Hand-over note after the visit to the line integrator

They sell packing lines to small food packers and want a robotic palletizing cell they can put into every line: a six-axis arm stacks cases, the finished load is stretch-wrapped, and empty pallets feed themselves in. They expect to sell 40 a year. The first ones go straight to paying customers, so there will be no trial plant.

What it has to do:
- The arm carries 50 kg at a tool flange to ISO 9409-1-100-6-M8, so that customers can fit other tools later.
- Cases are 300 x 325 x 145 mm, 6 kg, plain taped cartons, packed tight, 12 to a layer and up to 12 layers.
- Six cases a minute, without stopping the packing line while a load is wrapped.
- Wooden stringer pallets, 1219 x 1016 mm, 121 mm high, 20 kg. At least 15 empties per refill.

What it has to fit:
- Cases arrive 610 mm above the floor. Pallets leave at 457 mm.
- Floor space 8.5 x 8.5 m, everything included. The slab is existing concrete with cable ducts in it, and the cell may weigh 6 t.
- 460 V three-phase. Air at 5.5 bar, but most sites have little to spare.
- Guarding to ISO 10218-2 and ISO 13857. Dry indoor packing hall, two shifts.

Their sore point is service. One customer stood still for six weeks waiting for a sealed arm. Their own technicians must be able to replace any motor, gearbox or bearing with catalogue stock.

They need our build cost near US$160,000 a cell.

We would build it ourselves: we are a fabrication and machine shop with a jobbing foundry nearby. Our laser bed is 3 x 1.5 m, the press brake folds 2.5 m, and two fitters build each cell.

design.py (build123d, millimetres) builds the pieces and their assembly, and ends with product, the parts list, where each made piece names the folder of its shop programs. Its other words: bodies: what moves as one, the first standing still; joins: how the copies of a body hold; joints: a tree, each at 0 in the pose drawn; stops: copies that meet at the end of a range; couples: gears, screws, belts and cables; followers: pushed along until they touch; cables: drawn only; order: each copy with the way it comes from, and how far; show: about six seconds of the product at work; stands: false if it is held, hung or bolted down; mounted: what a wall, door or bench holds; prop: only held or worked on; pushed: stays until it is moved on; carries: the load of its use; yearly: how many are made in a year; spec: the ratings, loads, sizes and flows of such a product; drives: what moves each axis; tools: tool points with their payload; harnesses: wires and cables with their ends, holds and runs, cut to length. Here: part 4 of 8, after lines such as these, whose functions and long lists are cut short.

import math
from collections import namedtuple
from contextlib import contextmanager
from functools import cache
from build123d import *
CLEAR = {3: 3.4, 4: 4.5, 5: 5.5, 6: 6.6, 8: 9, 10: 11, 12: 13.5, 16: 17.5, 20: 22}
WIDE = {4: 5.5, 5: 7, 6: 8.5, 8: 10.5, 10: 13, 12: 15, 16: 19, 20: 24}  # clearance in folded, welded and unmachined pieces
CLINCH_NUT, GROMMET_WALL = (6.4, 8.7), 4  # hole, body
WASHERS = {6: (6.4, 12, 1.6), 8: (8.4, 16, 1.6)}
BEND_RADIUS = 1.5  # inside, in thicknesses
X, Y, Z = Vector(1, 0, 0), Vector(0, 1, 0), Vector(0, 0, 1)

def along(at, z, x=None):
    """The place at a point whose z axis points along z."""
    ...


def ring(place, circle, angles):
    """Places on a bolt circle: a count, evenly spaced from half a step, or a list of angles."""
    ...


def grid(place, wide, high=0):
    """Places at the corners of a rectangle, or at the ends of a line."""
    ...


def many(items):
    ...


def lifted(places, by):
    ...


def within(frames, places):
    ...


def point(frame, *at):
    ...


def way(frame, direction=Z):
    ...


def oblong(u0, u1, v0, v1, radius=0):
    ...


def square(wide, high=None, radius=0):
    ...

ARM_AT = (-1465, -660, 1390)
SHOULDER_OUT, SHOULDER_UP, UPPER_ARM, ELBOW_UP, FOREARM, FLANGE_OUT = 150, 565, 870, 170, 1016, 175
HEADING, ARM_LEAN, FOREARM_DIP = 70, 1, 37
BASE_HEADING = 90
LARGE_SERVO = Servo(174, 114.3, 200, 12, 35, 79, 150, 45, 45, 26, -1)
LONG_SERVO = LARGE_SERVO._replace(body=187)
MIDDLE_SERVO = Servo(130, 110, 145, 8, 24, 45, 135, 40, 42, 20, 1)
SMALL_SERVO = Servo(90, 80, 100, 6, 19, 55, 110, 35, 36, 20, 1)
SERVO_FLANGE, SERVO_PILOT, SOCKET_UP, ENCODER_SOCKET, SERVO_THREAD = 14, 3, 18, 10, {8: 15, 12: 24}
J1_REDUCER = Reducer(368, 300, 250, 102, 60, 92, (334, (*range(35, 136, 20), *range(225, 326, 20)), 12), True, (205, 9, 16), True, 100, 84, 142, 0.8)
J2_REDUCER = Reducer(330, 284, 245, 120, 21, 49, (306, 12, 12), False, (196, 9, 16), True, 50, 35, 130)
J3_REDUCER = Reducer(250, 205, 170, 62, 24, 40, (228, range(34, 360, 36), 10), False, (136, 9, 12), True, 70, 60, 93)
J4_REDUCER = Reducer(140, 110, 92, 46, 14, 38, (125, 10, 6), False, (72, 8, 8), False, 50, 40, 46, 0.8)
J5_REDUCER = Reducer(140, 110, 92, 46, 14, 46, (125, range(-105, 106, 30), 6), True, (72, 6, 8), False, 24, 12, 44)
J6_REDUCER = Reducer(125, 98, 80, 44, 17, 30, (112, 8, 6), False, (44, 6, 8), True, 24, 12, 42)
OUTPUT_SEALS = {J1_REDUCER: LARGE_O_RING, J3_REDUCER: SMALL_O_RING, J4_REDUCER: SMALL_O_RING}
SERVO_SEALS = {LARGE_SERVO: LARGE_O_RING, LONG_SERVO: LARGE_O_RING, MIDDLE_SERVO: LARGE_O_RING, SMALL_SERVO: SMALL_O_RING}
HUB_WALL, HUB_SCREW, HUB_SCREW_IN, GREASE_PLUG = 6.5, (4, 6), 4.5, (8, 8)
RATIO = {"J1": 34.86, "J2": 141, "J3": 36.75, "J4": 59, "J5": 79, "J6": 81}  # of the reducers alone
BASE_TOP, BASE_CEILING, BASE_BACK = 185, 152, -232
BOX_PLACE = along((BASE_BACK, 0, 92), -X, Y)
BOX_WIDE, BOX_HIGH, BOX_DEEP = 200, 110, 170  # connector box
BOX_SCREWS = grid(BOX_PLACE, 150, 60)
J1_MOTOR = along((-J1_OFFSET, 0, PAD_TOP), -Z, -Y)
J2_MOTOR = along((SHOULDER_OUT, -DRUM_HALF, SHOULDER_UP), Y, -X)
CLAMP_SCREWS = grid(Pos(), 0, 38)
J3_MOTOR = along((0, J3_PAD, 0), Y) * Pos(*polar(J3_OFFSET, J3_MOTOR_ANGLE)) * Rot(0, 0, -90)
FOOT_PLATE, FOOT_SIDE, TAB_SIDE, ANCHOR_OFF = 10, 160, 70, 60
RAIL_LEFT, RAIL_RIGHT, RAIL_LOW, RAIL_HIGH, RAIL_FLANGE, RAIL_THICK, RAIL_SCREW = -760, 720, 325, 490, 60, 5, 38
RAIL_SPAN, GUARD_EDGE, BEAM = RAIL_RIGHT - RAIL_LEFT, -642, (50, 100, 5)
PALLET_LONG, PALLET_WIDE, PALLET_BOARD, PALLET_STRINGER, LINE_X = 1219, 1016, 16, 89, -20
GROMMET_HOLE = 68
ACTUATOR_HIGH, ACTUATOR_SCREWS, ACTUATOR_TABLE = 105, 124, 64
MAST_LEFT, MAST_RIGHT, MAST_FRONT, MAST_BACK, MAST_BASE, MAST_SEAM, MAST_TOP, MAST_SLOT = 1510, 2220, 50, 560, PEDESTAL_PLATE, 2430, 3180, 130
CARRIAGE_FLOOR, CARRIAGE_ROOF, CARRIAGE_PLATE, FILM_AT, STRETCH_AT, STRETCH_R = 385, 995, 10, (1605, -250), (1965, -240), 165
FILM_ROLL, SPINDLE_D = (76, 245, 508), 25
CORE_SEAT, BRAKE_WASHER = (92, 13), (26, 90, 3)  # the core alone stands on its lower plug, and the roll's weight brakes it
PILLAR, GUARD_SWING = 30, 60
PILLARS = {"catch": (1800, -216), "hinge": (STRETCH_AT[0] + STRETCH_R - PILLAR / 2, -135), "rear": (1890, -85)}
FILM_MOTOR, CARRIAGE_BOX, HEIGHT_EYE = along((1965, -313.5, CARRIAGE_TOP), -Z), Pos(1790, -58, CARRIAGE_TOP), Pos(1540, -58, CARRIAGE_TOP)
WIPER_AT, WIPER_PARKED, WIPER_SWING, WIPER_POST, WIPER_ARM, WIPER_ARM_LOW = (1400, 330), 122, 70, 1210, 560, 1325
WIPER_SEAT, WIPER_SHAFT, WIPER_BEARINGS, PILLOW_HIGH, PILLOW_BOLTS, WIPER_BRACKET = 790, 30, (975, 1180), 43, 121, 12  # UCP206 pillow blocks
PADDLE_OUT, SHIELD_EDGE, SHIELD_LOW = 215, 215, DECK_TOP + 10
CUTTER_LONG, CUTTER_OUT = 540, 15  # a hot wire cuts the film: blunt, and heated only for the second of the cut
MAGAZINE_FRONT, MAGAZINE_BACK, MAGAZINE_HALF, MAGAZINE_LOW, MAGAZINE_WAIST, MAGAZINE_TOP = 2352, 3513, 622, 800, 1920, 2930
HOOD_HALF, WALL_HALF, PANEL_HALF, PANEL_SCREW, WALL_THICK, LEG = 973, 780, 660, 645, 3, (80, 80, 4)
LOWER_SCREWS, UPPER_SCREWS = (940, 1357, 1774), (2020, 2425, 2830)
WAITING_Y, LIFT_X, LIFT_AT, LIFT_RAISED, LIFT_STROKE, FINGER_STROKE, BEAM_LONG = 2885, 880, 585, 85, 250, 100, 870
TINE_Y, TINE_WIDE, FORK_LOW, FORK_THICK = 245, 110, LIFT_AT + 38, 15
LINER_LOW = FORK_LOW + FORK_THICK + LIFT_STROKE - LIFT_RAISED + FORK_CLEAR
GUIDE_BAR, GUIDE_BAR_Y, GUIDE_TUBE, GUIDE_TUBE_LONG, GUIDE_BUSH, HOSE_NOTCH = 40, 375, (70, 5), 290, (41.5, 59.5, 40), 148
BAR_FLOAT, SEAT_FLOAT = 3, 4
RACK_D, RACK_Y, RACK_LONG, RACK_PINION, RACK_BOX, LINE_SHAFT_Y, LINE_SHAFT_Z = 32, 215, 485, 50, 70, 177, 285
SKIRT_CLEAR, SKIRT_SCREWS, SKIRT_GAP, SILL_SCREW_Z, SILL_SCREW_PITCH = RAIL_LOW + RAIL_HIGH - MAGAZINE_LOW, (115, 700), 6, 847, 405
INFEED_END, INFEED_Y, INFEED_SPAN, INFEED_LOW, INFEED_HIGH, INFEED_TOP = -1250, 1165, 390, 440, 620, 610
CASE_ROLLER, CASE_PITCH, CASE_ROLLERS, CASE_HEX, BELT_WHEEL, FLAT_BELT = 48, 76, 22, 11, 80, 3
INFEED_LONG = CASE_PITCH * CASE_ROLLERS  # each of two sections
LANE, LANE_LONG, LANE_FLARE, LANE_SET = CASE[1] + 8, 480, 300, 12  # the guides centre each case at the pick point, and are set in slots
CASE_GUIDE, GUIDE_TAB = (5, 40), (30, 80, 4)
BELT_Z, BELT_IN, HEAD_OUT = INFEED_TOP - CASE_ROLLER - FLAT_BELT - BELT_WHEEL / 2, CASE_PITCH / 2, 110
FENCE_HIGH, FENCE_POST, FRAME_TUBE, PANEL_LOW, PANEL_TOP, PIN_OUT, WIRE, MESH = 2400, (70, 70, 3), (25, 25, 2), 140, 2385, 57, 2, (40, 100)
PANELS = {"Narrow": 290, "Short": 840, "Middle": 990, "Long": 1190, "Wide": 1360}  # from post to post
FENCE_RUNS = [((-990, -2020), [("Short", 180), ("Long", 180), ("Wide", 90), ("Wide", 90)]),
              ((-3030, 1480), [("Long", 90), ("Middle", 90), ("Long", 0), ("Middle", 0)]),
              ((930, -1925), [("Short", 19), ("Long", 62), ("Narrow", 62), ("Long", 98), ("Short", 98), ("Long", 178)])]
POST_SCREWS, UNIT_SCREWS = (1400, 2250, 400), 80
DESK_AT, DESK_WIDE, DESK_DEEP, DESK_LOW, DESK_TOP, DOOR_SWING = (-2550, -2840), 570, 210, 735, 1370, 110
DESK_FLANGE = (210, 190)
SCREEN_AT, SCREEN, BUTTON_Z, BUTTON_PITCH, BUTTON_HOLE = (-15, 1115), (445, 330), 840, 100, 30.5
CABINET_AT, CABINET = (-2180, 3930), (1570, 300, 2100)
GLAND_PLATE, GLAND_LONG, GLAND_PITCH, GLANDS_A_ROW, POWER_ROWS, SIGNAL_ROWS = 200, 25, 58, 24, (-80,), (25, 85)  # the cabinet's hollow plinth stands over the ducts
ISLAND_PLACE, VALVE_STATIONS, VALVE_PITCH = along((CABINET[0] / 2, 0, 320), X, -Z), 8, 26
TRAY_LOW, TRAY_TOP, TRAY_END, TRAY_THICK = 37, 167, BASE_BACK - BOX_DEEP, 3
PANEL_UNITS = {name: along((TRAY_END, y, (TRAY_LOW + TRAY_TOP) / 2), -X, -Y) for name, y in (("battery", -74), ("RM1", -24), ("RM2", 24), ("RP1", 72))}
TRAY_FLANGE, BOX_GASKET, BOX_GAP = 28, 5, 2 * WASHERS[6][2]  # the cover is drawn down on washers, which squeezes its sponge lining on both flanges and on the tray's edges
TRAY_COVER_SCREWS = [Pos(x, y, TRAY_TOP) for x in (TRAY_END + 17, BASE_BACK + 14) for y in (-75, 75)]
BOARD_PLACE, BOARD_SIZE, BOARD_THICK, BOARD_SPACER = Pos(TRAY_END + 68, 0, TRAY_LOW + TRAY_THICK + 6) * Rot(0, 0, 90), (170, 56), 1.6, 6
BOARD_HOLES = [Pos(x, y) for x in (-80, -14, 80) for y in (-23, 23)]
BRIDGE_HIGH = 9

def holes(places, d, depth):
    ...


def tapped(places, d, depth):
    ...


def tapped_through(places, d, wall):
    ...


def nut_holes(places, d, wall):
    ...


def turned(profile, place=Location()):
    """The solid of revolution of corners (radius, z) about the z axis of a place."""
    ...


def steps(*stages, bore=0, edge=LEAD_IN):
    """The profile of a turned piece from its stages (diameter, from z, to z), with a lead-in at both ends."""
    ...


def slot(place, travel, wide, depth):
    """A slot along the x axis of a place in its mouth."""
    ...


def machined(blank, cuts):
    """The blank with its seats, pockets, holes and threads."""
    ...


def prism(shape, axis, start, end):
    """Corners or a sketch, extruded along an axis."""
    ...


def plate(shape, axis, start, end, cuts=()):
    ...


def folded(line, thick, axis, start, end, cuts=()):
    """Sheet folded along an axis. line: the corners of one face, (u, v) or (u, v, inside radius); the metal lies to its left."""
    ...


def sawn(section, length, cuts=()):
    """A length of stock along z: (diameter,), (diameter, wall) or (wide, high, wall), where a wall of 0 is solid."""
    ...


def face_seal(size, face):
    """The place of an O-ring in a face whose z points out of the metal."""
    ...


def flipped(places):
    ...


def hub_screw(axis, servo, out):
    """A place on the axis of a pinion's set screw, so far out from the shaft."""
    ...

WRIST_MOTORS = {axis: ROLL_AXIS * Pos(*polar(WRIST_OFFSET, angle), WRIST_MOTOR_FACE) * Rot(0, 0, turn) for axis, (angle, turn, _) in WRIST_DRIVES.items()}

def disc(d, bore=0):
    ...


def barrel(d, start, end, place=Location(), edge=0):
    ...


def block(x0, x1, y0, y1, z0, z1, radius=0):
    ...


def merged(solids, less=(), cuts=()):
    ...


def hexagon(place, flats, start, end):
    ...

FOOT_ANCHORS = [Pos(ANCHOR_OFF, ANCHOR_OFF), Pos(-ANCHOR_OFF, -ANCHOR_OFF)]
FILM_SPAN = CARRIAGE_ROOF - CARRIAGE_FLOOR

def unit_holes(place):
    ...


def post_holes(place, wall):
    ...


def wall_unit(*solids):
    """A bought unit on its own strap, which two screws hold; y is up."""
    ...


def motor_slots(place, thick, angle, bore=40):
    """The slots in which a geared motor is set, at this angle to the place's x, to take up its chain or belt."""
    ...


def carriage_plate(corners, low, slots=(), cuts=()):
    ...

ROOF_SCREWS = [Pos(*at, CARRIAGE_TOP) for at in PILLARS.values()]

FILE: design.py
@cache
def make_carriage_roof():
    corners = [(1780, -420, 170), (2145, -420, 170), (2145, -6, 10), (1465, -6, 30), (1465, -110, 30), (1745, -110, 20), (1780, -145, 20)]
    cuts = holes(ROOF_SCREWS, CLEAR[10], CARRIAGE_PLATE) + tapped_through(unit_holes(CARRIAGE_BOX) + unit_holes(HEIGHT_EYE), 5, CARRIAGE_PLATE)
    return carriage_plate(corners, CARRIAGE_ROOF, motor_slots(flipped(FILM_MOTOR)[0], CARRIAGE_PLATE, 90), cuts)


@cache
def make_carriage_pillar():
    return sawn((PILLAR, PILLAR, 0), FILM_SPAN, tapped(Pos(0, 0, FILM_SPAN), 10, 20))


@cache
def make_stretch_guard():  # a door, for threading the film
    (x, y), r = STRETCH_AT, STRETCH_R
    hinged, free = PILLARS["hinge"][1] + PILLAR / 2, PILLARS["catch"][1] - PILLAR / 2 - 4
    return folded([(x + r, hinged), (x + r, y - r, r - 15), (x - r, y - r, r - 15), (x - r, free)], 2, "Z", CARRIAGE_FLOOR + 3, CARRIAGE_ROOF - 3)


@cache
def make_guard_catch():
    x, y = PILLARS["catch"]
    return block(x - PILLAR / 2, STRETCH_AT[0] - STRETCH_R - 2, y - PILLAR / 2 - 22, y - PILLAR / 2, -30, 30, 2)


@cache
def make_guard_hinge(leaf):
    return mirror(make_hinge_leaf(GUARD_SWING) if leaf else make_hinge_knuckle(), Plane.XZ)


@cache
def make_film_spindle():
    return sawn((SPINDLE_D,), CARRIAGE_PLATE + BRAKE_WASHER[2] + 2 * CORE_SEAT[1] + FILM_ROLL[2] + 13)


@cache
def make_core_plug():  # one at each end of the film's 76 mm core
    return machined(turned(steps((CORE_SEAT[0], -CORE_SEAT[1], 0), (FILM_ROLL[0] - 0.2, 0, 25), bore=SPINDLE_D + 0.2)), [])


@cache
def make_wiper_post():
    return sawn(LEG, WIPER_POST - MAST_BASE)


PILLOW_SCREWS, PILLOW_FOOT = grid(along((0, -PILLOW_HIGH, 0), Y), PILLOW_BOLTS), 17
WIPER_SHAFT_LOW = WIPER_SEAT + ACTUATOR_HIGH + 20


@cache
def make_wiper_bracket():
    cuts = tapped_through(within([Pos(0, 0, z) for z in WIPER_BEARINGS], PILLOW_SCREWS), 12, WIPER_BRACKET)
    return plate(oblong(-85, 85, WIPER_BEARINGS[0] - 30, WIPER_POST, 8), "Y", -PILLOW_HIGH - WIPER_BRACKET, -PILLOW_HIGH, cuts)


def pillow_ring(grow, bore=0):
    return turned(steps((42 + 2 * grow, -19, -6 - grow), (48 + 2 * grow, -6 - grow, 6 + grow), (42 + 2 * grow, 6 + grow, 19), bore=bore, edge=0))


@cache
def make_pillow_block():
    body = [block(-82, 82, -PILLOW_HIGH, PILLOW_FOOT - PILLOW_HIGH, -24, 24), block(-41, 41, -PILLOW_HIGH, 0, -17, 17), barrel(82, -17, 17)]
    return merged(body, [pillow_ring(0.03)], holes(lifted(PILLOW_SCREWS, PILLOW_FOOT), CLEAR[12], PILLOW_FOOT))


@cache
def make_wiper_coupling():  # passes on the actuator's torque, and none of the arm's weight
    return merged([barrel(96, 0, 10), barrel(48, 0, 50)], [barrel(WIPER_SHAFT, 18, 50)], holes(grid(Pos(0, 0, 10), 0, ACTUATOR_TABLE), CLEAR[8], 10))


@cache
def make_wiper_shaft():
    return sawn((WIPER_SHAFT,), WIPER_ARM_LOW - WIPER_SHAFT_LOW)


@cache
def make_wiper_gusset():
    r = WIPER_SHAFT / 2
    return plate([(r, 0), (r, -110), (r + 15, -110), (r + 200, -12), (r + 200, 0)], "Y", -4, 4)


@cache
def make_wiper_arm():
    return sawn((40, 80, 3), WIPER_ARM + 40)


@cache
def make_wiper_upright():
    return sawn((60, 60, 3), 1060)


WIPER_BAR_SCREWS = [along((WIPER_ARM + 28, 65, z), -X) for z in (650, 1450)]
CUTTER_SCREWS = [along((WIPER_ARM + 28, SHIELD_EDGE - 10, z), -X) for z in (560, 780, 1000)]
CUTTER_LEAD = Pos(WIPER_ARM + 20, SHIELD_EDGE - 10, SHIELD_LOW + CUTTER_LONG + 30)


@cache
def make_wiper_shield():
    corners = [(30, 560), (90, 560), (90, SHIELD_LOW, 10), (SHIELD_EDGE, SHIELD_LOW, 10), (SHIELD_EDGE, 1580, 10), (30, 1580)]
    return plate(corners, "X", WIPER_ARM + 28, WIPER_ARM + 32, tapped_through(WIPER_BAR_SCREWS, 5, 4) + tapped_through(CUTTER_SCREWS, 4, 4))


@cache
def make_film_cutter():  # the wire is strung between two insulators on a strip; the upper holds its spring and terminals
    back, heel, wire, top = WIPER_ARM + 28, SHIELD_EDGE - 20, SHIELD_EDGE + CUTTER_OUT, SHIELD_LOW + CUTTER_LONG
    insulators = [block(back - 8, back, heel, wire + 3, SHIELD_LOW, SHIELD_LOW + 6, 2), block(back - 16, back, heel, wire + 3, top, CUTTER_LEAD.position.Z, 2)]
    return merged([block(back - 2, back, heel + 2, SHIELD_EDGE, SHIELD_LOW, top), *insulators, barrel(1, SHIELD_LOW, top, Pos(back - 4, wire))], cuts=holes(lifted(CUTTER_SCREWS, 2), CLEAR[4], 2))


@cache
def make_wiper_paddle():  # presses the film's tail to the load
    return sawn((PADDLE_OUT, 50, 0), 900)


@cache
def make_wiper_bar():
    return plate(oblong(45, 85, 570, 1560, 5), "X", WIPER_ARM + 20, WIPER_ARM + 28, holes(lifted(WIPER_BAR_SCREWS, 8), CLEAR[5], 8))


@cache
def make_wiper_pad():
    return sawn((50, 100, 0), 990)


# ---------------------------------------------------------------- Pallet dispenser; the right side is drawn, and the left is the same turned over
HOOD_TOP = MAGAZINE_WAIST - 6


def panel_screws(heights, sides=(1, -1)):
    return [along((side * PANEL_SCREW, MAGAZINE_FRONT, z), -Y) for side in sides for z in heights]


LEG_INSET = WALL_THICK + LEG[0] / 2
LEG_YS = (MAGAZINE_FRONT + LEG_INSET, MAGAZINE_BACK - LEG_INSET)
LEG_NUTS = [along((LEG[0] / 2, 0, z), X) for z in SKIRT_SCREWS]
GUIDE_BARS = grid(Pos(LIFT_X, 0), 0, 2 * GUIDE_BAR_Y)
BUSH_PLACES = [Pos(0, 0, z) for z in (0, GUIDE_TUBE_LONG - GUIDE_BUSH[2])]
BUSH_SCREWS = [along((side * GUIDE_TUBE[0] / 2, 0, GUIDE_BUSH[2] / 2), X * side) for side in (1, -1)]
SILL_SCREWS = [along((SILL_SCREW_PITCH * (k - 1.5), MAGAZINE_FRONT, SILL_SCREW_Z), -Y) for k in range(4)]


@cache
def make_dispenser_leg():
    return sawn(LEG, HOOD_TOP, nut_holes(LEG_NUTS, 6, LEG[2]))


@cache
def make_dispenser_skirt():  # shuts the lift in below the hood, and at the back closes round the conveyor's rail
    side, back = HOOD_HALF - WALL_THICK + 2, MAGAZINE_BACK
    sheet = folded([(side, MAGAZINE_FRONT + 10), (side, back), (MAGAZINE_HALF, back)], 2, "Z", SKIRT_CLEAR + 2, MAGAZINE_LOW - 2)
    notch = prism(oblong(0, RAIL_RIGHT + RAIL_FLANGE - LINE_X + SKIRT_GAP, RAIL_LOW - SKIRT_GAP, RAIL_HIGH + SKIRT_GAP, 4), "Y", back - 2, back)
    return merged([sheet], [notch], holes([along((side, y, z), X) for y in LEG_YS for z in SKIRT_SCREWS], WIDE[6], 2))


@cache
def make_dispenser_hood():
    line = [(MAGAZINE_HALF, MAGAZINE_FRONT), (HOOD_HALF, MAGAZINE_FRONT), (HOOD_HALF, MAGAZINE_BACK), (MAGAZINE_HALF, MAGAZINE_BACK)]
    return folded(line, WALL_THICK, "Z", MAGAZINE_LOW, HOOD_TOP, nut_holes(panel_screws(LOWER_SCREWS, [1]), 6, WALL_THICK))


@cache
def make_magazine_liner():
    return plate(oblong(MAGAZINE_FRONT + WALL_THICK, MAGAZINE_BACK - WALL_THICK, LINER_LOW, HOOD_TOP), "X", MAGAZINE_HALF, MAGAZINE_HALF + WALL_THICK)


@cache
def make_hood_top():
    top, thick = Pos(0, WAITING_Y, MAGAZINE_WAIST), MAGAZINE_WAIST - HOOD_TOP
    slots = [slot(place, 2 * SEAT_FLOAT, CLEAR[10], thick) for place in within(top, lifted(LIFT_SCREWS, -FOOT_PLATE))]
    return merged([block(MAGAZINE_HALF, HOOD_HALF, MAGAZINE_FRONT, MAGAZINE_BACK, HOOD_TOP, MAGAZINE_WAIST, 6)], slots, holes(within(top, GUIDE_BARS), GUIDE_BAR + 2 * (BAR_FLOAT + SEAT_FLOAT), thick))


@cache
def make_magazine_wall():
    line = [(WALL_HALF, MAGAZINE_BACK), (MAGAZINE_HALF, MAGAZINE_BACK), (MAGAZINE_HALF, MAGAZINE_FRONT), (WALL_HALF, MAGAZINE_FRONT)]
    return folded(line, WALL_THICK, "Z", MAGAZINE_WAIST, MAGAZINE_TOP, nut_holes(panel_screws(UPPER_SCREWS, [1]), 6, WALL_THICK))


@cache
def make_wall_cap():
    return plate(oblong(MAGAZINE_HALF, WALL_HALF, MAGAZINE_FRONT, MAGAZINE_BACK, 6), "Z", MAGAZINE_TOP, MAGAZINE_TOP + WALL_THICK)


def front_panel(low, high, seats):
    return plate(oblong(-PANEL_HALF, PANEL_HALF, low, high, 4), "Y", MAGAZINE_FRONT - WALL_THICK, MAGAZINE_FRONT, holes(lifted(seats, WALL_THICK), 8, WALL_THICK))


@cache
def make_lower_magazine_panel():
    return front_panel(MAGAZINE_LOW + 30, HOOD_TOP - BEAM[1] - 5, panel_screws(LOWER_SCREWS) + SILL_SCREWS)


@cache
def make_upper_magazine_panel():
    return front_panel(MAGAZINE_WAIST, MAGAZINE_TOP - 30, panel_screws(UPPER_SCREWS))


@cache
def make_magazine_rib():
    return sawn(BEAM, 2 * PANEL_HALF)


@cache
def make_magazine_sill():
    return plate(oblong(-MAGAZINE_HALF, MAGAZINE_HALF, MAGAZINE_LOW, SILL_SCREW_Z + 20), "Y", MAGAZINE_FRONT, MAGAZINE_FRONT + 10, tapped_through(SILL_SCREWS, 6, 10))


@cache
def make_magazine_tie():
    return sawn(FRAME_TUBE, 2 * PANEL_HALF)


LIFT_HOLES = tapped(grid(Pos(LIFT_X, 0, LIFT_AT), 0, 330), 10, 16)
LIFT_SCREWS, LIFT_ANCHORS = grid(Pos(LIFT_X, 0, FOOT_PLATE), 0, 150), grid(Pos(LIFT_X, 0), 0, 520)
FINGER_BODY_SCREWS = grid(Pos(LIFT_X - 10, 0, LIFT_AT + 12), 0, 250)
FINGER_HOLES = tapped(grid(Pos(LIFT_X - 115, 0, LIFT_AT + 38), 0, 160), 10, 14)


def guide_rods(grow, start, end, place, apart):
    return [barrel(d + grow, start, end, place * Pos(0, y)) for d, y in ((25, -apart), (32, 0), (25, apart))]


@cache
def make_lift_base():  # holds the ends of a lift's bars: one in a hole, the other in a slot
    fixed, floating = lifted(GUIDE_BARS, FOOT_PLATE)
    blank = block(LIFT_X - 48, LIFT_X + 48, -GUIDE_BAR_Y - 36, GUIDE_BAR_Y + 36, 0, FOOT_PLATE, 10)
    seats = LIFT_SCREWS + within([Pos(LIFT_X, 0) * Rot(0, 0, turn) for turn in (0, 180)], RACK_SCREWS)
    cuts = holes(fixed, GUIDE_BAR + 0.3, FOOT_PLATE) + holes(lifted(LIFT_ANCHORS, FOOT_PLATE), WIDE[12], FOOT_PLATE) + tapped_through(seats, 10, FOOT_PLATE)
    return merged([blank], [slot(floating * Rot(0, 0, 90), 2 * BAR_FLOAT, GUIDE_BAR + 0.3, FOOT_PLATE)], cuts)


@cache
def make_lift_guide_bar():  # two of them, held at the floor and in the hood's top, take the overhang of the stack
    return sawn((GUIDE_BAR,), MAGAZINE_WAIST)


@cache
def make_lift_guide_tube():
    return sawn(GUIDE_TUBE, GUIDE_TUBE_LONG, tapped_through(within(BUSH_PLACES, BUSH_SCREWS), 5, GUIDE_TUBE[1] + 1))


@cache
def make_lift_guide_bush():  # it lies loose in the raw tube, on the tips of two screws
    return machined(turned(steps((GUIDE_BUSH[1], 0, GUIDE_BUSH[2]), bore=GUIDE_BUSH[0], edge=1)), holes(BUSH_SCREWS, CLEAR[5], 16))


RACK_SCREWS = grid(Pos(0, 120, FOOT_PLATE), 68)
RACK_THREAD = tapped(Pos(0, RACK_Y, LIFT_AT), 10, 16)


def rack_pinion(grow):
    """Its teeth are left off"""
    half, core = RACK_BOX / 2, 2 * (RACK_Y - LINE_SHAFT_Y) - RACK_D - 1
    return turned(steps((25 + 2 * grow, -half, -15 - grow), (core + 2 * grow, -15 - grow, 15 + grow), (25 + 2 * grow, 15 + grow, half), edge=0))


@cache
def make_rack_housing():
    half, z, y = RACK_BOX / 2, LINE_SHAFT_Z, RACK_SCREWS[0].position.Y
    stand = [block(-46, 46, y - 18, y + 50, FOOT_PLATE, FOOT_PLATE + 15, 6), block(-20, 20, y - 10, y + 40, FOOT_PLATE, z + half, 5)]
    rooms = [along((0, LINE_SHAFT_Y, z), X) * rack_pinion(0.03), barrel(RACK_D + 0.06, z - half, z + half, Pos(0, RACK_Y))]
    return merged([block(-half, half, y + 20, RACK_Y + 26, z - half, z + half, 5), *stand], rooms, holes(lifted(RACK_SCREWS, 15), WIDE[10], 15))


@cache
def make_lift_rack():  # its head is a floating coupler; its teeth are left off
    return machined(turned(steps((RACK_D, LIFT_AT - RACK_LONG, LIFT_AT - 45), (46, LIFT_AT - 45, LIFT_AT)), Pos(0, RACK_Y)), RACK_THREAD)


@cache
def make_line_shaft():  # with a flexible hub and a pinion at each end
    half = LIFT_X - RACK_BOX / 2 - 5
    tube = turned(steps((25, -LIFT_X, -half), (44, -half, 70 - half), (35, 70 - half, half - 70), (44, half - 70, half), (25, half, LIFT_X)))
    return merged([tube, *(Pos(0, 0, end) * rack_pinion(0) for end in (-LIFT_X, LIFT_X))])


@cache
def make_lift_cylinder():
    top = LIFT_AT - LIFT_RAISED - 60
    return merged([block(LIFT_X - 48, LIFT_X + 48, -95, 95, FOOT_PLATE, FOOT_PLATE + 15, 10), block(LIFT_X - 55, LIFT_X + 55, -55, 55, FOOT_PLATE + 15, top, 15)],
                  [barrel(32.06, 30, top, Pos(LIFT_X, 0))], holes(lifted(LIFT_SCREWS, 15), CLEAR[10], 15))


@cache
def make_lift_ram():
    return merged([block(LIFT_X - 30, LIFT_X + 30, -185, 185, LIFT_AT - 26, LIFT_AT, 10), turned(steps((32, 35 + LIFT_RAISED, LIFT_AT - 56), (54, LIFT_AT - 56, LIFT_AT - 20), edge=0), Pos(LIFT_X, 0))], cuts=LIFT_HOLES)


FINGER_AXIS = along((LIFT_X + 55, 0, LIFT_AT + 47), -X, Z)


@cache
def make_finger_cylinder():
    low = LIFT_AT + 12
    return merged([block(LIFT_X - 50, LIFT_X + 30, -140, 140, low, low + 10, 8), block(LIFT_X - 80, LIFT_X + 55, -105, 105, low, low + 70, 6)],
                  guide_rods(0.06, 4, 135, FINGER_AXIS, 70), holes(lifted(FINGER_BODY_SCREWS, 10), CLEAR[10], 10))


@cache
def make_finger_ram():
    low = LIFT_AT + 14
    return merged([block(LIFT_X - 96, LIFT_X - 80, -100, 100, low, low + 62), block(LIFT_X - 135, LIFT_X - 90, -100, 100, low, low + 24), *guide_rods(0, 5, 140, FINGER_AXIS, 70)], cuts=FINGER_HOLES)


@cache
def make_lift_beam():
    edge, half, top = LIFT_X + 60, BEAM_LONG / 2, LIFT_AT + 12
    notch = [(edge, HOSE_NOTCH - 40), (edge - 25, HOSE_NOTCH - 40, 10), (edge - 25, HOSE_NOTCH + 40, 10), (edge, HOSE_NOTCH + 40)]
    cuts = holes([c.place * Pos(0, 0, 12) for c in LIFT_HOLES], WIDE[10], 12) + tapped_through(FINGER_BODY_SCREWS, 10, 12) + holes(lifted(GUIDE_BARS, top), GUIDE_BAR + 4, 12)
    cuts += holes(grid(Pos(LIFT_X, 0, top), 0, 2 * RACK_Y), WIDE[10], 12)
    return plate([(660, -half), (edge, -half), *notch, (edge, half), (660, half)], "Z", LIFT_AT, top, cuts)


@cache
def make_lift_beam_end():
    return plate([(660, LIFT_AT), (LIFT_X + 60, LIFT_AT), (LIFT_X + 60, LIFT_AT + 70), (790, LIFT_AT + 200), (660, LIFT_AT + 200, 8)], "Y", -3, 3)


@cache
def make_pallet_fork():
    tip, root, back = MAGAZINE_HALF + 3, LIFT_X - 160, LIFT_X - 98
    inner, outer, tail = TINE_Y - TINE_WIDE / 2, TINE_Y + TINE_WIDE / 2, LIFT_X + 50
    half = [(back, inner, 10), (tail, inner, 10), (tail, outer, 10), (tip, outer, 30), (tip, inner, 30), (root, inner, 20)]
    bolts = holes([c.place * Pos(0, 0, FORK_THICK) for c in FINGER_HOLES], CLEAR[10], FORK_THICK)
    return plate(half + [(x, -y, r) for x, y, r in half[::-1]], "Z", FORK_LOW, FORK_LOW + FORK_THICK, bolts)

@cache
def make_fork_rest():  # with the bridge behind it, it takes the stack's weight off the cylinder's rods
    return plate(oblong(-TINE_WIDE / 2, TINE_WIDE / 2, LIFT_AT + 12, FORK_LOW - 0.4), "X", 665, 680)


@cache
def make_fork_bridge():
    gap, low, under = TINE_WIDE / 2 + 3, LIFT_AT + 12, FORK_LOW + FORK_THICK + 0.6
    half = [(gap, under), (gap, low), (gap + 22, low), (gap + 22, under + 22, 10)]
    return plate(half + [(-y, *rest) for y, *rest in half[::-1]], "X", LIFT_X - 75, LIFT_X - 60)


# ---------------------------------------------------------------- Case infeed
INFEED_SCREW, INFEED_FLANGE = INFEED_SPAN / 2 + 25, 42
CASE_XS = [CASE_PITCH * (k + 0.5) - INFEED_LONG / 2 for k in range(CASE_ROLLERS)]
INFEED_FEET, STRIP_SCREWS = (20 - INFEED_LONG / 2, INFEED_LONG / 2 - 20), (-700, -400, 400, 700)
# Each slider is pushed up in the rail's slots until its sponge-backed strip is squeezed from 12 to 9, which presses the belt on the rollers
SLIDER, SLIDER_LONG, SLIDER_XS, SLIDER_SET, WEAR_STRIP, STRIP_SQUEEZE = (50, 12, 0), 1620, (60, 10), 4, 12, 3
SLIDER_Z = BELT_Z + BELT_WHEEL / 2 - WEAR_STRIP + STRIP_SQUEEZE - SLIDER[1] / 2
SLIDER_PLACES = [along((x - SLIDER_LONG / 2, (INFEED_SPAN - SLIDER[0]) / 2, SLIDER_Z), X, Y) for x in SLIDER_XS]
SLIDER_SCREWS = [along((SLIDER[0] / 2, 0, SLIDER_LONG / 2 + 350 * k), X, Y) for k in range(-2, 3)]
PAN_SCREWS = flipped([Pos(x, y, INFEED_LOW) for y in (INFEED_SCREW, -INFEED_SCREW) for x in (-650, 650)])
INFEED_MOTOR = along((CASE_XS[-1] + HEAD_OUT, INFEED_SPAN / 2 + 3, BELT_Z), -Y)


def infeed_rail(driven):
    web, edge = INFEED_SPAN / 2, INFEED_SPAN / 2 + INFEED_FLANGE
    channel = folded([(edge, INFEED_HIGH), (web, INFEED_HIGH), (web, INFEED_LOW), (edge, INFEED_LOW)], 3, "X", -INFEED_LONG / 2, INFEED_LONG / 2 + (HEAD_OUT + 40) * driven)
    axles = [(x, INFEED_TOP - CASE_ROLLER / 2) for x in CASE_XS] + [(x, BELT_Z) for x in (CASE_XS[0], CASE_XS[-1]) if not driven]
    cuts = holes([along((x, INFEED_SCREW, INFEED_LOW), -Z) for x in INFEED_FEET], WIDE[8], 3) + nut_holes([Pos(x, INFEED_SCREW, INFEED_HIGH) for x in STRIP_SCREWS], 6, 3)
    cuts += nut_holes([p for p in PAN_SCREWS if p.position.Y > 0 and not driven], 6, 3)
    slots = [slot(place, 2 * SLIDER_SET, 7, 3) for place in within(SLIDER_PLACES[driven], lifted(SLIDER_SCREWS, 3))] + list(motor_slots(flipped(INFEED_MOTOR)[0], 3, 0)) * driven
    return merged([channel], [hexagon(along((x, web, z), Y), CASE_HEX + 0.3, -5, 5) for x, z in axles] + slots, cuts)


@cache
def make_infeed_rail():
    return infeed_rail(False)


@cache
def make_infeed_drive_rail():
    return infeed_rail(True)


@cache
def make_infeed_edge_strip():
    return plate(square(INFEED_LONG - 2, 40, 3), "Z", 0, 3, holes([Pos(x, 0, 3) for x in STRIP_SCREWS], 8, 3))


@cache
def make_infeed_saddle():
    return plate(square(100, INFEED_SPAN + 2 * INFEED_FLANGE, 6), "Z", -10, 0, tapped_through(grid(Pos(), 40, 2 * INFEED_SCREW), 8, 10))


@cache
def make_infeed_leg():
    return sawn(LEG, INFEED_LOW - 10 - FOOT_PLATE)


CASE_EYE = along((-80, INFEED_SPAN / 2 + INFEED_FLANGE, 685), -Y)


@cache
def make_belt_slider():  # holds the belt up against the rollers
    return sawn(SLIDER, SLIDER_LONG, tapped(SLIDER_SCREWS, 6, 14))


@cache
def make_wear_strip():  # drawn as squeezed, 0.4 into the belt
    return prism(oblong(-25, 15, SLIDER[1] / 2, SLIDER[1] / 2 + WEAR_STRIP - STRIP_SQUEEZE + 0.4), "Z", 0, SLIDER_LONG)


@cache
def make_case_stop():
    edge = CASE_EYE.position.Y
    angle = folded([(-120, edge), (0, edge), (0, -edge)], 6, "Z", INFEED_LOW, 745)
    return merged([angle], [block(-130, 10, 120, edge + 10, INFEED_LOW, INFEED_HIGH + 3)], tapped_through(unit_holes(CASE_EYE), 5, 6))


@cache
def make_case_guide():
    thick, high = CASE_GUIDE
    return folded([(-LANE_LONG - LANE_FLARE, INFEED_SCREW - 5), (-LANE_LONG, LANE / 2), (-5, LANE / 2)], thick, "Z", -high / 2, high / 2)


@cache
def make_case_guide_tab():
    (wide, long, thick), root = GUIDE_TAB, LANE / 2 + CASE_GUIDE[0] - INFEED_SCREW
    return merged([prism([(-wide / 2, root), (wide / 2, root), (wide / 2, root + long, 6), (-wide / 2, root + long, 6)], "Z", 0, thick)], [slot(Pos(0, 0, thick) * Rot(0, 0, 90), 2 * LANE_SET, 7, thick)])


@cache
def make_infeed_pan():  # covers the belt from below where it runs outside the fence
    half = INFEED_SPAN / 2 + INFEED_FLANGE
    return plate(oblong(54 - INFEED_LONG / 2, INFEED_LONG / 2 - 156, -half, half, 4), "Z", INFEED_LOW - 2, INFEED_LOW, holes(lifted(PAN_SCREWS, 2), WIDE[6], 2))


@cache
def make_tail_guard():
    return folded([(-12, INFEED_LOW), (-12, INFEED_TOP - 8), (14, INFEED_TOP - 8)], 2, "Y", 2 - INFEED_SPAN / 2, INFEED_SPAN / 2 - 2)


# ---------------------------------------------------------------- Fence
POST_FACES = [along((FENCE_POST[0] / 2, 0, z - FOOT_PLATE), X, Y) for z in POST_SCREWS]
CURTAIN_FACES = [POST_FACES[2], POST_FACES[0]]
PANEL_HIGH, STILE = PANEL_TOP - PANEL_LOW, FRAME_TUBE[0]
FILLER_WIDE, FILLER_LOW, FILLER_BAYS = 595, 100, 3  # closes the fence against the dispenser's hood
MAGAZINE_FILLER, MAGAZINE_RESET = 106, along((28, -88, POST_SCREWS[0]), X, Y)
FILLER_HIGH = FILLER_BAYS * (FILLER_WIDE + FRAME_TUBE[0]) + FRAME_TUBE[0]


@cache
def make_fence_foot():
    return plate(square(FOOT_SIDE, radius=10), "Z", 0, FOOT_PLATE, holes(lifted([*FOOT_ANCHORS, Pos()], FOOT_PLATE), WIDE[12], FOOT_PLATE))


@cache
def make_fence_post():  # every post has the holes for a switch or a curtain
    return sawn(FENCE_POST, FENCE_HIGH - FOOT_PLATE, [c for face in POST_FACES for c in post_holes(face, FENCE_POST[2])])


@cache
def make_round_foot():
    return plate(disc(210), "Z", 0, FOOT_PLATE, holes(lifted([*FOOT_ANCHORS, Pos()], FOOT_PLATE), WIDE[12], FOOT_PLATE))


@cache
def make_filler_tube():
    return sawn(FRAME_TUBE, FILLER_WIDE)


@cache
def make_magazine_filler():
    face, edge = MAGAZINE_RESET.position.X, -FENCE_POST[1] / 2
    return plate(oblong(edge - MAGAZINE_FILLER, edge, SKIRT_CLEAR, MAGAZINE_WAIST, 4), "X", face - 4, face, tapped_through(unit_holes(MAGAZINE_RESET), 5, 4))


@cache
def make_post_cap():  # the ribs that grip the tube are left off
    side, _, wall = FENCE_POST
    return merged([prism(square(side, radius=5), "Z", 0, 5), prism(square(side - 2 * wall, radius=wall / 2), "Z", -18, 0)], [prism(square(side - 12), "Z", -18, 0)])


@cache
def make_panel_clamp(*sides):
    """A band round the post, with a pin for the frame tube on each of these sides."""
    lugs = [Rot(0, 0, a) * solid for a in sides for solid in (block(FENCE_POST[0] / 2 + 2, PIN_OUT + 16, -15, 15, -10, 0), barrel(STILE - 4.3, 0, 28, Pos(PIN_OUT, 0)))]
    return merged([prism(square(FENCE_POST[0] + 9, radius=8), "Z", -10, 45), *lugs], [prism(square(FENCE_POST[0], radius=1.5 * FENCE_POST[2]), "Z", -10, 45)])


def panel_rail(kind):
    return sawn(FRAME_TUBE, PANELS[kind] - 2 * PIN_OUT - STILE)


@cache
def make_panel_stile():
    return sawn(FRAME_TUBE, PANEL_HIGH)


@cache
def make_panel_mullion():
    return sawn(FRAME_TUBE, (PANEL_HIGH - 3 * STILE) / 2)


@cache
def make_narrow_panel_rail():
    return panel_rail("Narrow")


@cache
def make_short_panel_rail():
    return panel_rail("Short")


@cache
def make_middle_panel_rail():
    return panel_rail("Middle")


@cache
def make_long_panel_rail():
    return panel_rail("Long")


@cache
def make_wide_panel_rail():
    return panel_rail("Wide")


@cache
def make_mesh(wide, high=PANEL_HIGH - STILE, pitch=MESH):
    """Welded wire mesh; its round wires are drawn square and in one plane"""
    columns, rows = round(wide / pitch[0]), 2 * round(high / pitch[1] / 2)
    rim, opening = Wire.make_rect(wide + WIRE, high + WIRE), Wire.make_rect(wide / columns - WIRE, high / rows - WIRE)
    return Part() + Solid.extrude(Face(rim, [at * opening for at in GridLocations(wide / columns, high / rows, columns, rows)]), Z * WIRE)


@cache
def make_gate_handle():
    return merged([prism([(0, -90), (70, -90, 30), (70, 90, 30), (0, 90)], "Y", -7, 7)], [prism([(0, -76), (56, -76, 16), (56, 76, 16), (0, 76)], "Y", -7, 7)])


def striker(askew):
    """From the middle of the gate's last upright, with y outward. It shuts against the lock on a post that stands so much askew."""
    side, face, post = STILE / 2 + 5, FENCE_POST[0] / 2 + 50, Rot(0, 0, -askew)
    knee = point(post.inverse(), side, 30, 0)[0]
    return folded([(side, -9), *[(side, 30)] * bool(askew), point(post, knee, face, 0)[:2], point(post, PIN_OUT + 20, face, 0)[:2]], 5, "Z", -25, 25)


@cache
def make_gate_striker():
    return striker(0)


@cache
def make_corner_gate_striker():
    (_, first), (_, second) = FENCE_RUNS[2][1][:2]
    return striker((second - first) / 2)


@cache
def make_fence_tie():
    return sawn(FRAME_TUBE, 710)


# ---------------------------------------------------------------- Operator stand and cabinet
DESK_FRONT = -DESK_DEEP / 2 - 3
BUTTONS = {name: along((SCREEN_AT[0] + BUTTON_PITCH * (k - 2), DESK_FRONT, BUTTON_Z), -Y) for k, name in enumerate(("Stop button", "Start button", "Hold button", "Reset button", "Emergency stop"))}
LOCK_PLACE, SCREEN_PLACE = along((DESK_WIDE / 2 - 35, DESK_FRONT, (DESK_LOW + DESK_TOP) / 2), -Y), along((SCREEN_AT[0], DESK_FRONT, SCREEN_AT[1]), -Y)
DESK_ANCHORS, CABINET_ANCHORS = grid(Pos(20, 50), 430, 460), grid(Pos(), CABINET[0] + 50, 200)
ISLAND_HOLES = tapped(unit_holes(ISLAND_PLACE), 5, 10)
DESK_SCREWS = grid(Pos(0, 0, FOOT_PLATE), DESK_FLANGE[0] - 36, DESK_FLANGE[1] - 36)


@cache
def make_operator_foot():
    cuts = holes(lifted(DESK_ANCHORS, FOOT_PLATE), WIDE[12], FOOT_PLATE) + holes(Pos(0, 0, FOOT_PLATE), 60, FOOT_PLATE) + tapped_through(DESK_SCREWS, 10, FOOT_PLATE)
    return plate(oblong(-225, 265, -210, 310, 12), "Z", 0, FOOT_PLATE, cuts)


@cache
def make_operator_flange():
    cuts = holes(lifted(DESK_SCREWS, FOOT_PLATE), CLEAR[10], FOOT_PLATE) + holes(Pos(0, 0, 2 * FOOT_PLATE), 60, FOOT_PLATE)
    return plate(square(*DESK_FLANGE, 10), "Z", FOOT_PLATE, 2 * FOOT_PLATE, cuts)


@cache
def make_operator_column():
    return sawn((120, 100, 3), DESK_LOW - 3 - 2 * FOOT_PLATE)


@cache
def make_operator_box():
    x, y = DESK_WIDE / 2, DESK_DEEP / 2
    return folded([(x, -y), (x, y), (-x, y), (-x, -y)], 2, "Z", DESK_LOW, DESK_TOP)


@cache
def make_operator_box_floor():
    return plate(square(DESK_WIDE, DESK_DEEP, 3), "Z", DESK_LOW - 3, DESK_LOW, holes(Pos(0, 0, DESK_LOW), GROMMET_HOLE, 3))


@cache
def make_operator_box_top():
    return plate(square(DESK_WIDE, DESK_DEEP, 3), "Z", DESK_TOP, DESK_TOP + 3)


def screen_back(grow=0):
    return prism(square(SCREEN[0] - 30 + grow, SCREEN[1] - 30 + grow, 4), "Z", -55, 0)


@cache
def make_operator_door():
    door = prism(oblong(-DESK_WIDE / 2, DESK_WIDE / 2, DESK_LOW - 3, DESK_TOP + 3, 6), "Y", DESK_FRONT, DESK_FRONT + 3)
    return merged([door], [SCREEN_PLACE * screen_back(0.1)], holes([*BUTTONS.values(), LOCK_PLACE], BUTTON_HOLE, 3))


@cache
def make_screen_case():
    return merged([screen_back(), prism(square(*SCREEN, 8), "Z", 0, 8)], [make_screen_glass()])


@cache
def make_screen_glass():
    return prism(square(SCREEN[0] - 60, SCREEN[1] - 70), "Z", 5, 8)


@cache
def make_button(head, high):
    return turned(steps((BUTTON_HOLE - 0.05, -50, 0), (38, 0, 8), (head, 8, high), edge=2))


HINGE_PIN = Pos(-7, 3)


@cache
def make_hinge_leaf(swing):
    pin = turned(steps((12, -35, 0), (6, 0, 32)), HINGE_PIN)
    stop = [HINGE_PIN * Rot(0, 0, -swing) * lug for lug in (block(-3, 20, -15, -7, -35, 35), block(-3, 20, -15, 2, -35, 0) - block(6.5, 20, -3.5, 2, -35, 0))]
    return merged([block(-4, 0, 11, 30, -35, 35), block(-7, 0, 4, 14, -35, 0), pin, *stop])


@cache
def make_hinge_knuckle():
    return merged([barrel(12, 0.1, 35, HINGE_PIN), block(-7, 25, -4, 0, 0.1, 35)], [barrel(6.06, 0, 35, HINGE_PIN)])


@cache
def make_lock_barrel():
    return merged([make_button(20, 12)], [barrel(10.06, -50, 12), barrel(10.86, -20.1, -17.9)])


@cache
def make_lock_cam():
    return merged([barrel(10, -53, 12), barrel(10.8, -20, -18), block(-9, 31, -9, 9, -53.1, -50.1, 4)], [block(-5, 5, -1, 1, 9, 12)])


def make_cabinet(glands):
    """glands: the place of each cable's gland, and the cable's diameter."""
    wide, deep, high = CABINET
    doors = [block(x + 8, x + wide / 2 - 8, deep / 2, deep / 2 + 20, 110, high - 10, 4) for x in (-wide / 2, 0)]
    case = merged([prism(square(wide - 30, deep - 30), "Z", 0, 100), prism(square(wide, deep, 6), "Z", 100, high), *doors, prism(square(wide + 100, deep - 30, 8), "Z", 0, FOOT_PLATE)],
                  [prism(square(wide - 70, deep - 70), "Z", 0, GLAND_PLATE)])
    return merged([case, *(barrel(d + 10, -GLAND_LONG, 0, place) for place, d in glands)], cuts=holes(lifted(CABINET_ANCHORS, FOOT_PLATE), WIDE[12], FOOT_PLATE) + ISLAND_HOLES)


def valve_port(k):
    """Two ports look down from each station."""
    return along((45, VALVE_PITCH * (k // 2 - (VALVE_STATIONS - 1) / 2), 70 + 24 * (k % 2)), X)


@cache
def make_valve_island():
    half = VALVE_STATIONS * VALVE_PITCH / 2
    valves = [block(-45, 15, y - 11, y + 11, 35, 105, 2) for y in (valve_port(2 * k).position.Y for k in range(VALVE_STATIONS))]
    return wall_unit(block(-30, 45, -half - 50, half + 8, 0, 35, 4), block(15, 45, -half, half + 8, 35, 110, 4), block(-45, 45, -half - 50, -half, 5, 110, 4), *valves)


# ---------------------------------------------------------------- Connector box, encoder board and cable holders
TRAY_CLAMPS = [Pos(BASE_BACK - 22, y, TRAY_LOW + TRAY_THICK) for y in (-26, 26)]
TRAY_NUTS = TRAY_COVER_SCREWS + within(TRAY_CLAMPS, CLAMP_SCREWS) + unit_holes(PANEL_UNITS["battery"])
PANEL_SOCKETS = {name: f"Panel socket-{k}" for k, name in enumerate(("RM1", "RM2", "RP1"), 1)}
SOCKET_FLANGE, SOCKET_CUT_OUT, SOCKET_SCREWS, SOCKET_HIGH = (43, 93), (35, 65), grid(Pos(), 32, 83), 29  # a heavy-duty bulkhead housing of size 10B
SOCKET_THREADS, SOCKET_FOOT = within([PANEL_UNITS[name] for name in PANEL_SOCKETS], SOCKET_SCREWS), 3


@cache
def make_connector_tray():
    under = TRAY_TOP - TRAY_THICK
    line = [(TRAY_END + TRAY_FLANGE, TRAY_TOP), (TRAY_END, TRAY_TOP), (TRAY_END, TRAY_LOW), (BASE_BACK, TRAY_LOW), (BASE_BACK, under), (BASE_BACK - TRAY_THICK + TRAY_FLANGE, under)]
    cuts = holes(lifted(BOX_PLACE, TRAY_THICK), 80, TRAY_THICK) + holes(lifted(BOX_SCREWS, TRAY_THICK), 7.5, TRAY_THICK) + holes(TRAY_NUTS, CLINCH_NUT[0], TRAY_THICK)
    cuts += tapped_through(within(BOARD_PLACE, lifted(BOARD_HOLES, -BOARD_SPACER)), 3, TRAY_THICK) + holes(PANEL_UNITS["battery"], 26, TRAY_THICK) + tapped_through(SOCKET_THREADS, 4, TRAY_THICK)
    openings = [PANEL_UNITS[name] * prism(square(*SOCKET_CUT_OUT, 2), "Z", -TRAY_THICK, 0) for name in PANEL_SOCKETS]
    return merged([folded(line, TRAY_THICK, "Y", -BOX_WIDE / 2, BOX_WIDE / 2)], openings, cuts)


def over_tray(thick, inward, hole):
    """A sheet folded over the tray, outside or inside the cover's inner face; its sides are cut back round the base's boss."""
    half, top, radius = BOX_WIDE / 2 + BOX_GAP, TRAY_TOP + BOX_GAP, 0 if inward else BEND_RADIUS * thick
    line = [(-half, TRAY_LOW), (-half, top, radius), (half, top, radius), (half, TRAY_LOW)]
    sheet = folded(line[::-1] if inward else line, thick, "X", TRAY_END, BASE_BACK - TRAY_THICK + TRAY_FLANGE)
    boss = block(BASE_BACK - 0.5, 0, -BOX_WIDE, BOX_WIDE, 0, TRAY_LOW + BOX_HIGH + 6)
    return merged([sheet], [boss], holes(lifted(TRAY_COVER_SCREWS, BOX_GAP + thick * (not inward)), hole, thick))


@cache
def make_connector_cover():
    return over_tray(2, False, 6.5)


@cache
def make_connector_gasket():
    return over_tray(BOX_GASKET, True, WASHERS[6][1] + 1)


@cache
def make_panel_socket():
    wide, high = SOCKET_CUT_OUT
    housing = [prism(square(*SOCKET_FLANGE, 4), "Z", 0, SOCKET_FOOT), prism(square(SOCKET_FLANGE[0], high + 8, 4), "Z", SOCKET_FOOT, SOCKET_HIGH), prism(square(wide - 1, high - 1, 2), "Z", -10, 0)]
    return merged(housing, cuts=holes(lifted(SOCKET_SCREWS, SOCKET_FOOT), CLEAR[4], SOCKET_FOOT))


@cache
def make_battery_box():
    return wall_unit(block(-24, 24, -52, 52, 5, 40, 5))


@cache
def make_encoder_board():
    return plate(square(*BOARD_SIZE, 2), "Z", 0, BOARD_THICK, holes(lifted(BOARD_HOLES, BOARD_THICK), 3.2, BOARD_THICK))


@cache
def make_cable_clamp(size):
    """The bundle runs along x."""
    half = size.bore / 2 + 3
    stem = prism([(-half, 0), (half, 0), (half, size.high + half, 6), (-half, size.high + half, 6)], "X", -8, 8)
    return merged([block(-8, 8, -25, 25, 0, 5, 3), stem], [barrel(size.bore, -8, 8, along((0, 0, size.high), X))], holes(lifted(CLAMP_SCREWS, 5), CLEAR[5], 5))


@cache
def make_tie_bridge():
    """The cable runs along y."""
    return merged([block(-13, 13, -8, 8, 0, BRIDGE_HIGH)], [block(-8, 8, -8, 8, 2, BRIDGE_HIGH - 2)])


@cache
def make_earth_stud():
    return merged([barrel(32, 0, 4), barrel(20, 0, 8), barrel(6, 8, 18), hexagon(Pos(), 10, 9.5, 15)])


# ---------------------------------------------------------------- Assembly: each copy's place, body, joins and step
PLACES, BODIES, JOINS, JOINTS, COUPLES, DRIVES, STOPS, MOUNTED = {}, {"ground": []}, [], [], [], [], [], []
STEPS, MOTORS = [[]], {}


def number(piece, places, body="ground"):
    """Gives new copies of a piece their names."""
    known = PLACES.setdefault(piece, [])
    names = [f"{piece}-{len(known) + k + 1}" for k in range(len(many(places)))]
    known += many(places)
    BODIES.setdefault(body, []).extend(names)
    return names


def put(names, come, travel):
    STEPS[-1].append({"put": names, "from": list(come), "travel": travel})


def join(names, **joins):
    """Joins copies, such as weld="Post-1": to one copy, to each of a tuple, or one by one to those of a list."""
    for how, others in joins.items():
        for k, name in enumerate(names):
            mates = others[k * len(others) // len(names)] if isinstance(others, list) else others
            JOINS.extend([name, mate, how] for mate in (mates if isinstance(mates, tuple) else [mates]))


def fit(piece, places, body="ground", come=Z, travel=300, **joins):
    """One step of the order: copies of a piece come from one side. Gives their names."""
    names = number(piece, places, body)
    put(names, come, travel)
    join(names, **joins)
    return names if isinstance(places, list) else names[0]


def anchored(piece, places, **more):
    names = fit(piece, places, **more)
    MOUNTED.extend(many(names))
    return names


def screws(d, length, places, body="ground", clear=5):
    """All screws go in with medium thread locker."""
    for come in dict.fromkeys(tuple(way(p)) for p in places):
        fit(f"Cap screw M{d}x{length}", [p for p in places if tuple(way(p)) == come], body, come, length + clear)


def washered_screws(d, length, places, body="ground"):
    fit(f"Washer M{d}", places, body, way(places[0]), 20)
    screws(d, length, lifted(places, WASHERS[d][2]), body)


def rivet_nuts(d, places, host, body="ground"):
    fit(f"Rivet nut M{d}", places, body, way(places[0]), 25, crimp=host)


def clinch_nuts(mouths, wall, host):
    """Pressed in from behind the wall."""
    for mouth in mouths:
        fit("Clinch nut M5", flipped(lifted(mouth, -wall))[0], come=way(mouth, -Z), travel=4, press=host)


def led(*path):
    """The last step takes several straight moves, listed from its place outward."""
    STEPS[-1][-1] = {"put": STEPS[-1][-1]["put"], "path": list(path)}


def unit(place, parts, come=Z, travel=300):
    """A bought unit that goes in as one: parts gives the body of each of its pieces."""
    names = [number(piece, place, body)[0] for piece, body in parts.items()]
    put(names, come, travel)
    return names


def bearing(size, place, outer, inner, come, travel=150, on_shaft="press"):
    """outer, inner: the body of each ring, and the copy that it sits in or on."""
    rings = unit(place, {f"Bearing {size} outer ring": outer[0], f"Bearing {size} inner ring": inner[0]}, come, travel)
    join(rings[:1], press=outer[1])
    join(rings[1:], **{on_shaft: inner[1]})


@contextmanager
def group(name, come=Z, travel=600):
    """What is built aside first, and then goes in as one."""
    STEPS.append([])
    yield
    inner = STEPS.pop()
    STEPS[-1].append({"group": name, "steps": inner})
    put(["@" + name], come, travel)


def joint(name, on, place, moves=None, kind="hinge", **more):
    JOINTS.append({"name": name, "type": kind, "on": on, "moves": moves or name, "at": point(place), "axis": way(place), **more})


def couple(follows, drive, between, **more):
    COUPLES.append({"follows": follows, "drive": drive, "between": list(between), **more})


def drive(name, by, rated, peak, speed, **more):
    DRIVES.append({"joint": name, "by": list(by), "rated": rated, "peak": peak, "speed": speed, **more})


BASE = Pos(*ARM_AT) * Rot(0, 0, BASE_HEADING)
TURRET = Pos(*ARM_AT) * Rot(0, 0, HEADING)
ARM = TURRET * Pos(SHOULDER_OUT, 0, SHOULDER_UP) * Rot(0, ARM_LEAN, 0)
ELBOW = ARM * Pos(0, 0, UPPER_ARM) * Rot(0, FOREARM_DIP - ARM_LEAN, 0)
WRIST = ELBOW * Pos(FOREARM, 0, ELBOW_UP)
HEAD = WRIST * Rot(0, 90 - FOREARM_DIP, 0)
TOOL = along(point(HEAD, FLANGE_OUT, 0, 0), -Z, X)
REDUCERS = {"J1": J1_REDUCER, "J2": J2_REDUCER, "J3": J3_REDUCER, "J4": J4_REDUCER, "J5": J5_REDUCER, "J6": J6_REDUCER}
SERVOS = {"J1": (LARGE_SERVO, TURRET * J1_MOTOR, "turret"), "J2": (LONG_SERVO, TURRET * J2_MOTOR, "turret"), "J3": (MIDDLE_SERVO, ELBOW * J3_MOTOR, "elbow"),
          **{axis: (SMALL_SERVO, ELBOW * place, "elbow") for axis, place in WRIST_MOTORS.items()}}


def fit_o_ring(size, body, face):
    fit("O-ring {}x{}".format(*size), face_seal(size, face), body, way(face), 90)


def fit_reducer(axis, case, carrier, on, come, case_turns=False):
    """case, carrier: the body and the place of each. The input turns on the body "on"."""
    names = [*number(f"{axis} reducer case", case[1], case[0]), *number(f"{axis} reducer carrier", carrier[1], carrier[0]), *number(f"{axis} reducer input", case[1], f"{axis} input")]
    if seal := OUTPUT_SEALS.get(REDUCERS[axis]):
        with group(f"{axis} reducer and its O-ring", come, 300):
            put(names, come, 300)
            fit_o_ring(seal, *carrier)
    else:
        put(names, come, 300)
    joint(f"{axis} input", on, flipped(case[1])[0] if case_turns else case[1])
    couple(f"{axis} input", axis, (names[2], names[not case_turns]), ratio=RATIO[axis], unit=True)


def fit_servo(axis, length, gear=None):
    """gear: the stage, the wheel's copy, its joint and its place, whose x axis points to the motor."""
    s, place, body = SERVOS[axis]
    rotor = f"{axis} rotor" if gear else f"{axis} input"
    if gear:
        stage, mate, turns, at = gear
        hub = at * Pos(stage.module * (stage.pinion + stage.wheel) / 2, 0) * Rot(0, 0, 180 + 180 / stage.pinion)
        if Vector(way(at)).dot(Vector(way(place))) < 0:
            hub *= along((0, 0, stage.wide), -Z)
    else:
        hub = placed(f"{axis} reducer input-1")
    parts = {"stator": (place, body), "rotor": (along(place.position, way(place), way(hub, X)), rotor)}
    with group(f"{axis} motor", way(place, -Z), 300):
        MOTORS[axis] = [number(f"{'Wrist' if axis in WRIST_MOTORS else axis} motor {part}", *where)[0] for part, where in parts.items()]
        put(MOTORS[axis], Z, 300)
        fit_o_ring(SERVO_SEALS[s], body, place)
        if gear:
            joint(rotor, body, along(place.position, way(at)))
            couple(rotor, turns, (fit(f"{axis} pinion", hub, rotor, way(place), 100), mate), ratio=-stage.wheel / stage.pinion)
            fit("Pinion set screw", hub * hub_screw(axis, s, HUB_SCREW[1]), rotor, way(hub, Y), 10)
    screws(s.screw, length, flipped(ring(place * Pos(0, 0, -SERVO_FLANGE), s.circle, 4)), body)


def fit_grease_plugs(places, body):
    for place in lifted(places, -1):
        fit("Grease plug", place, body, way(place), 15)
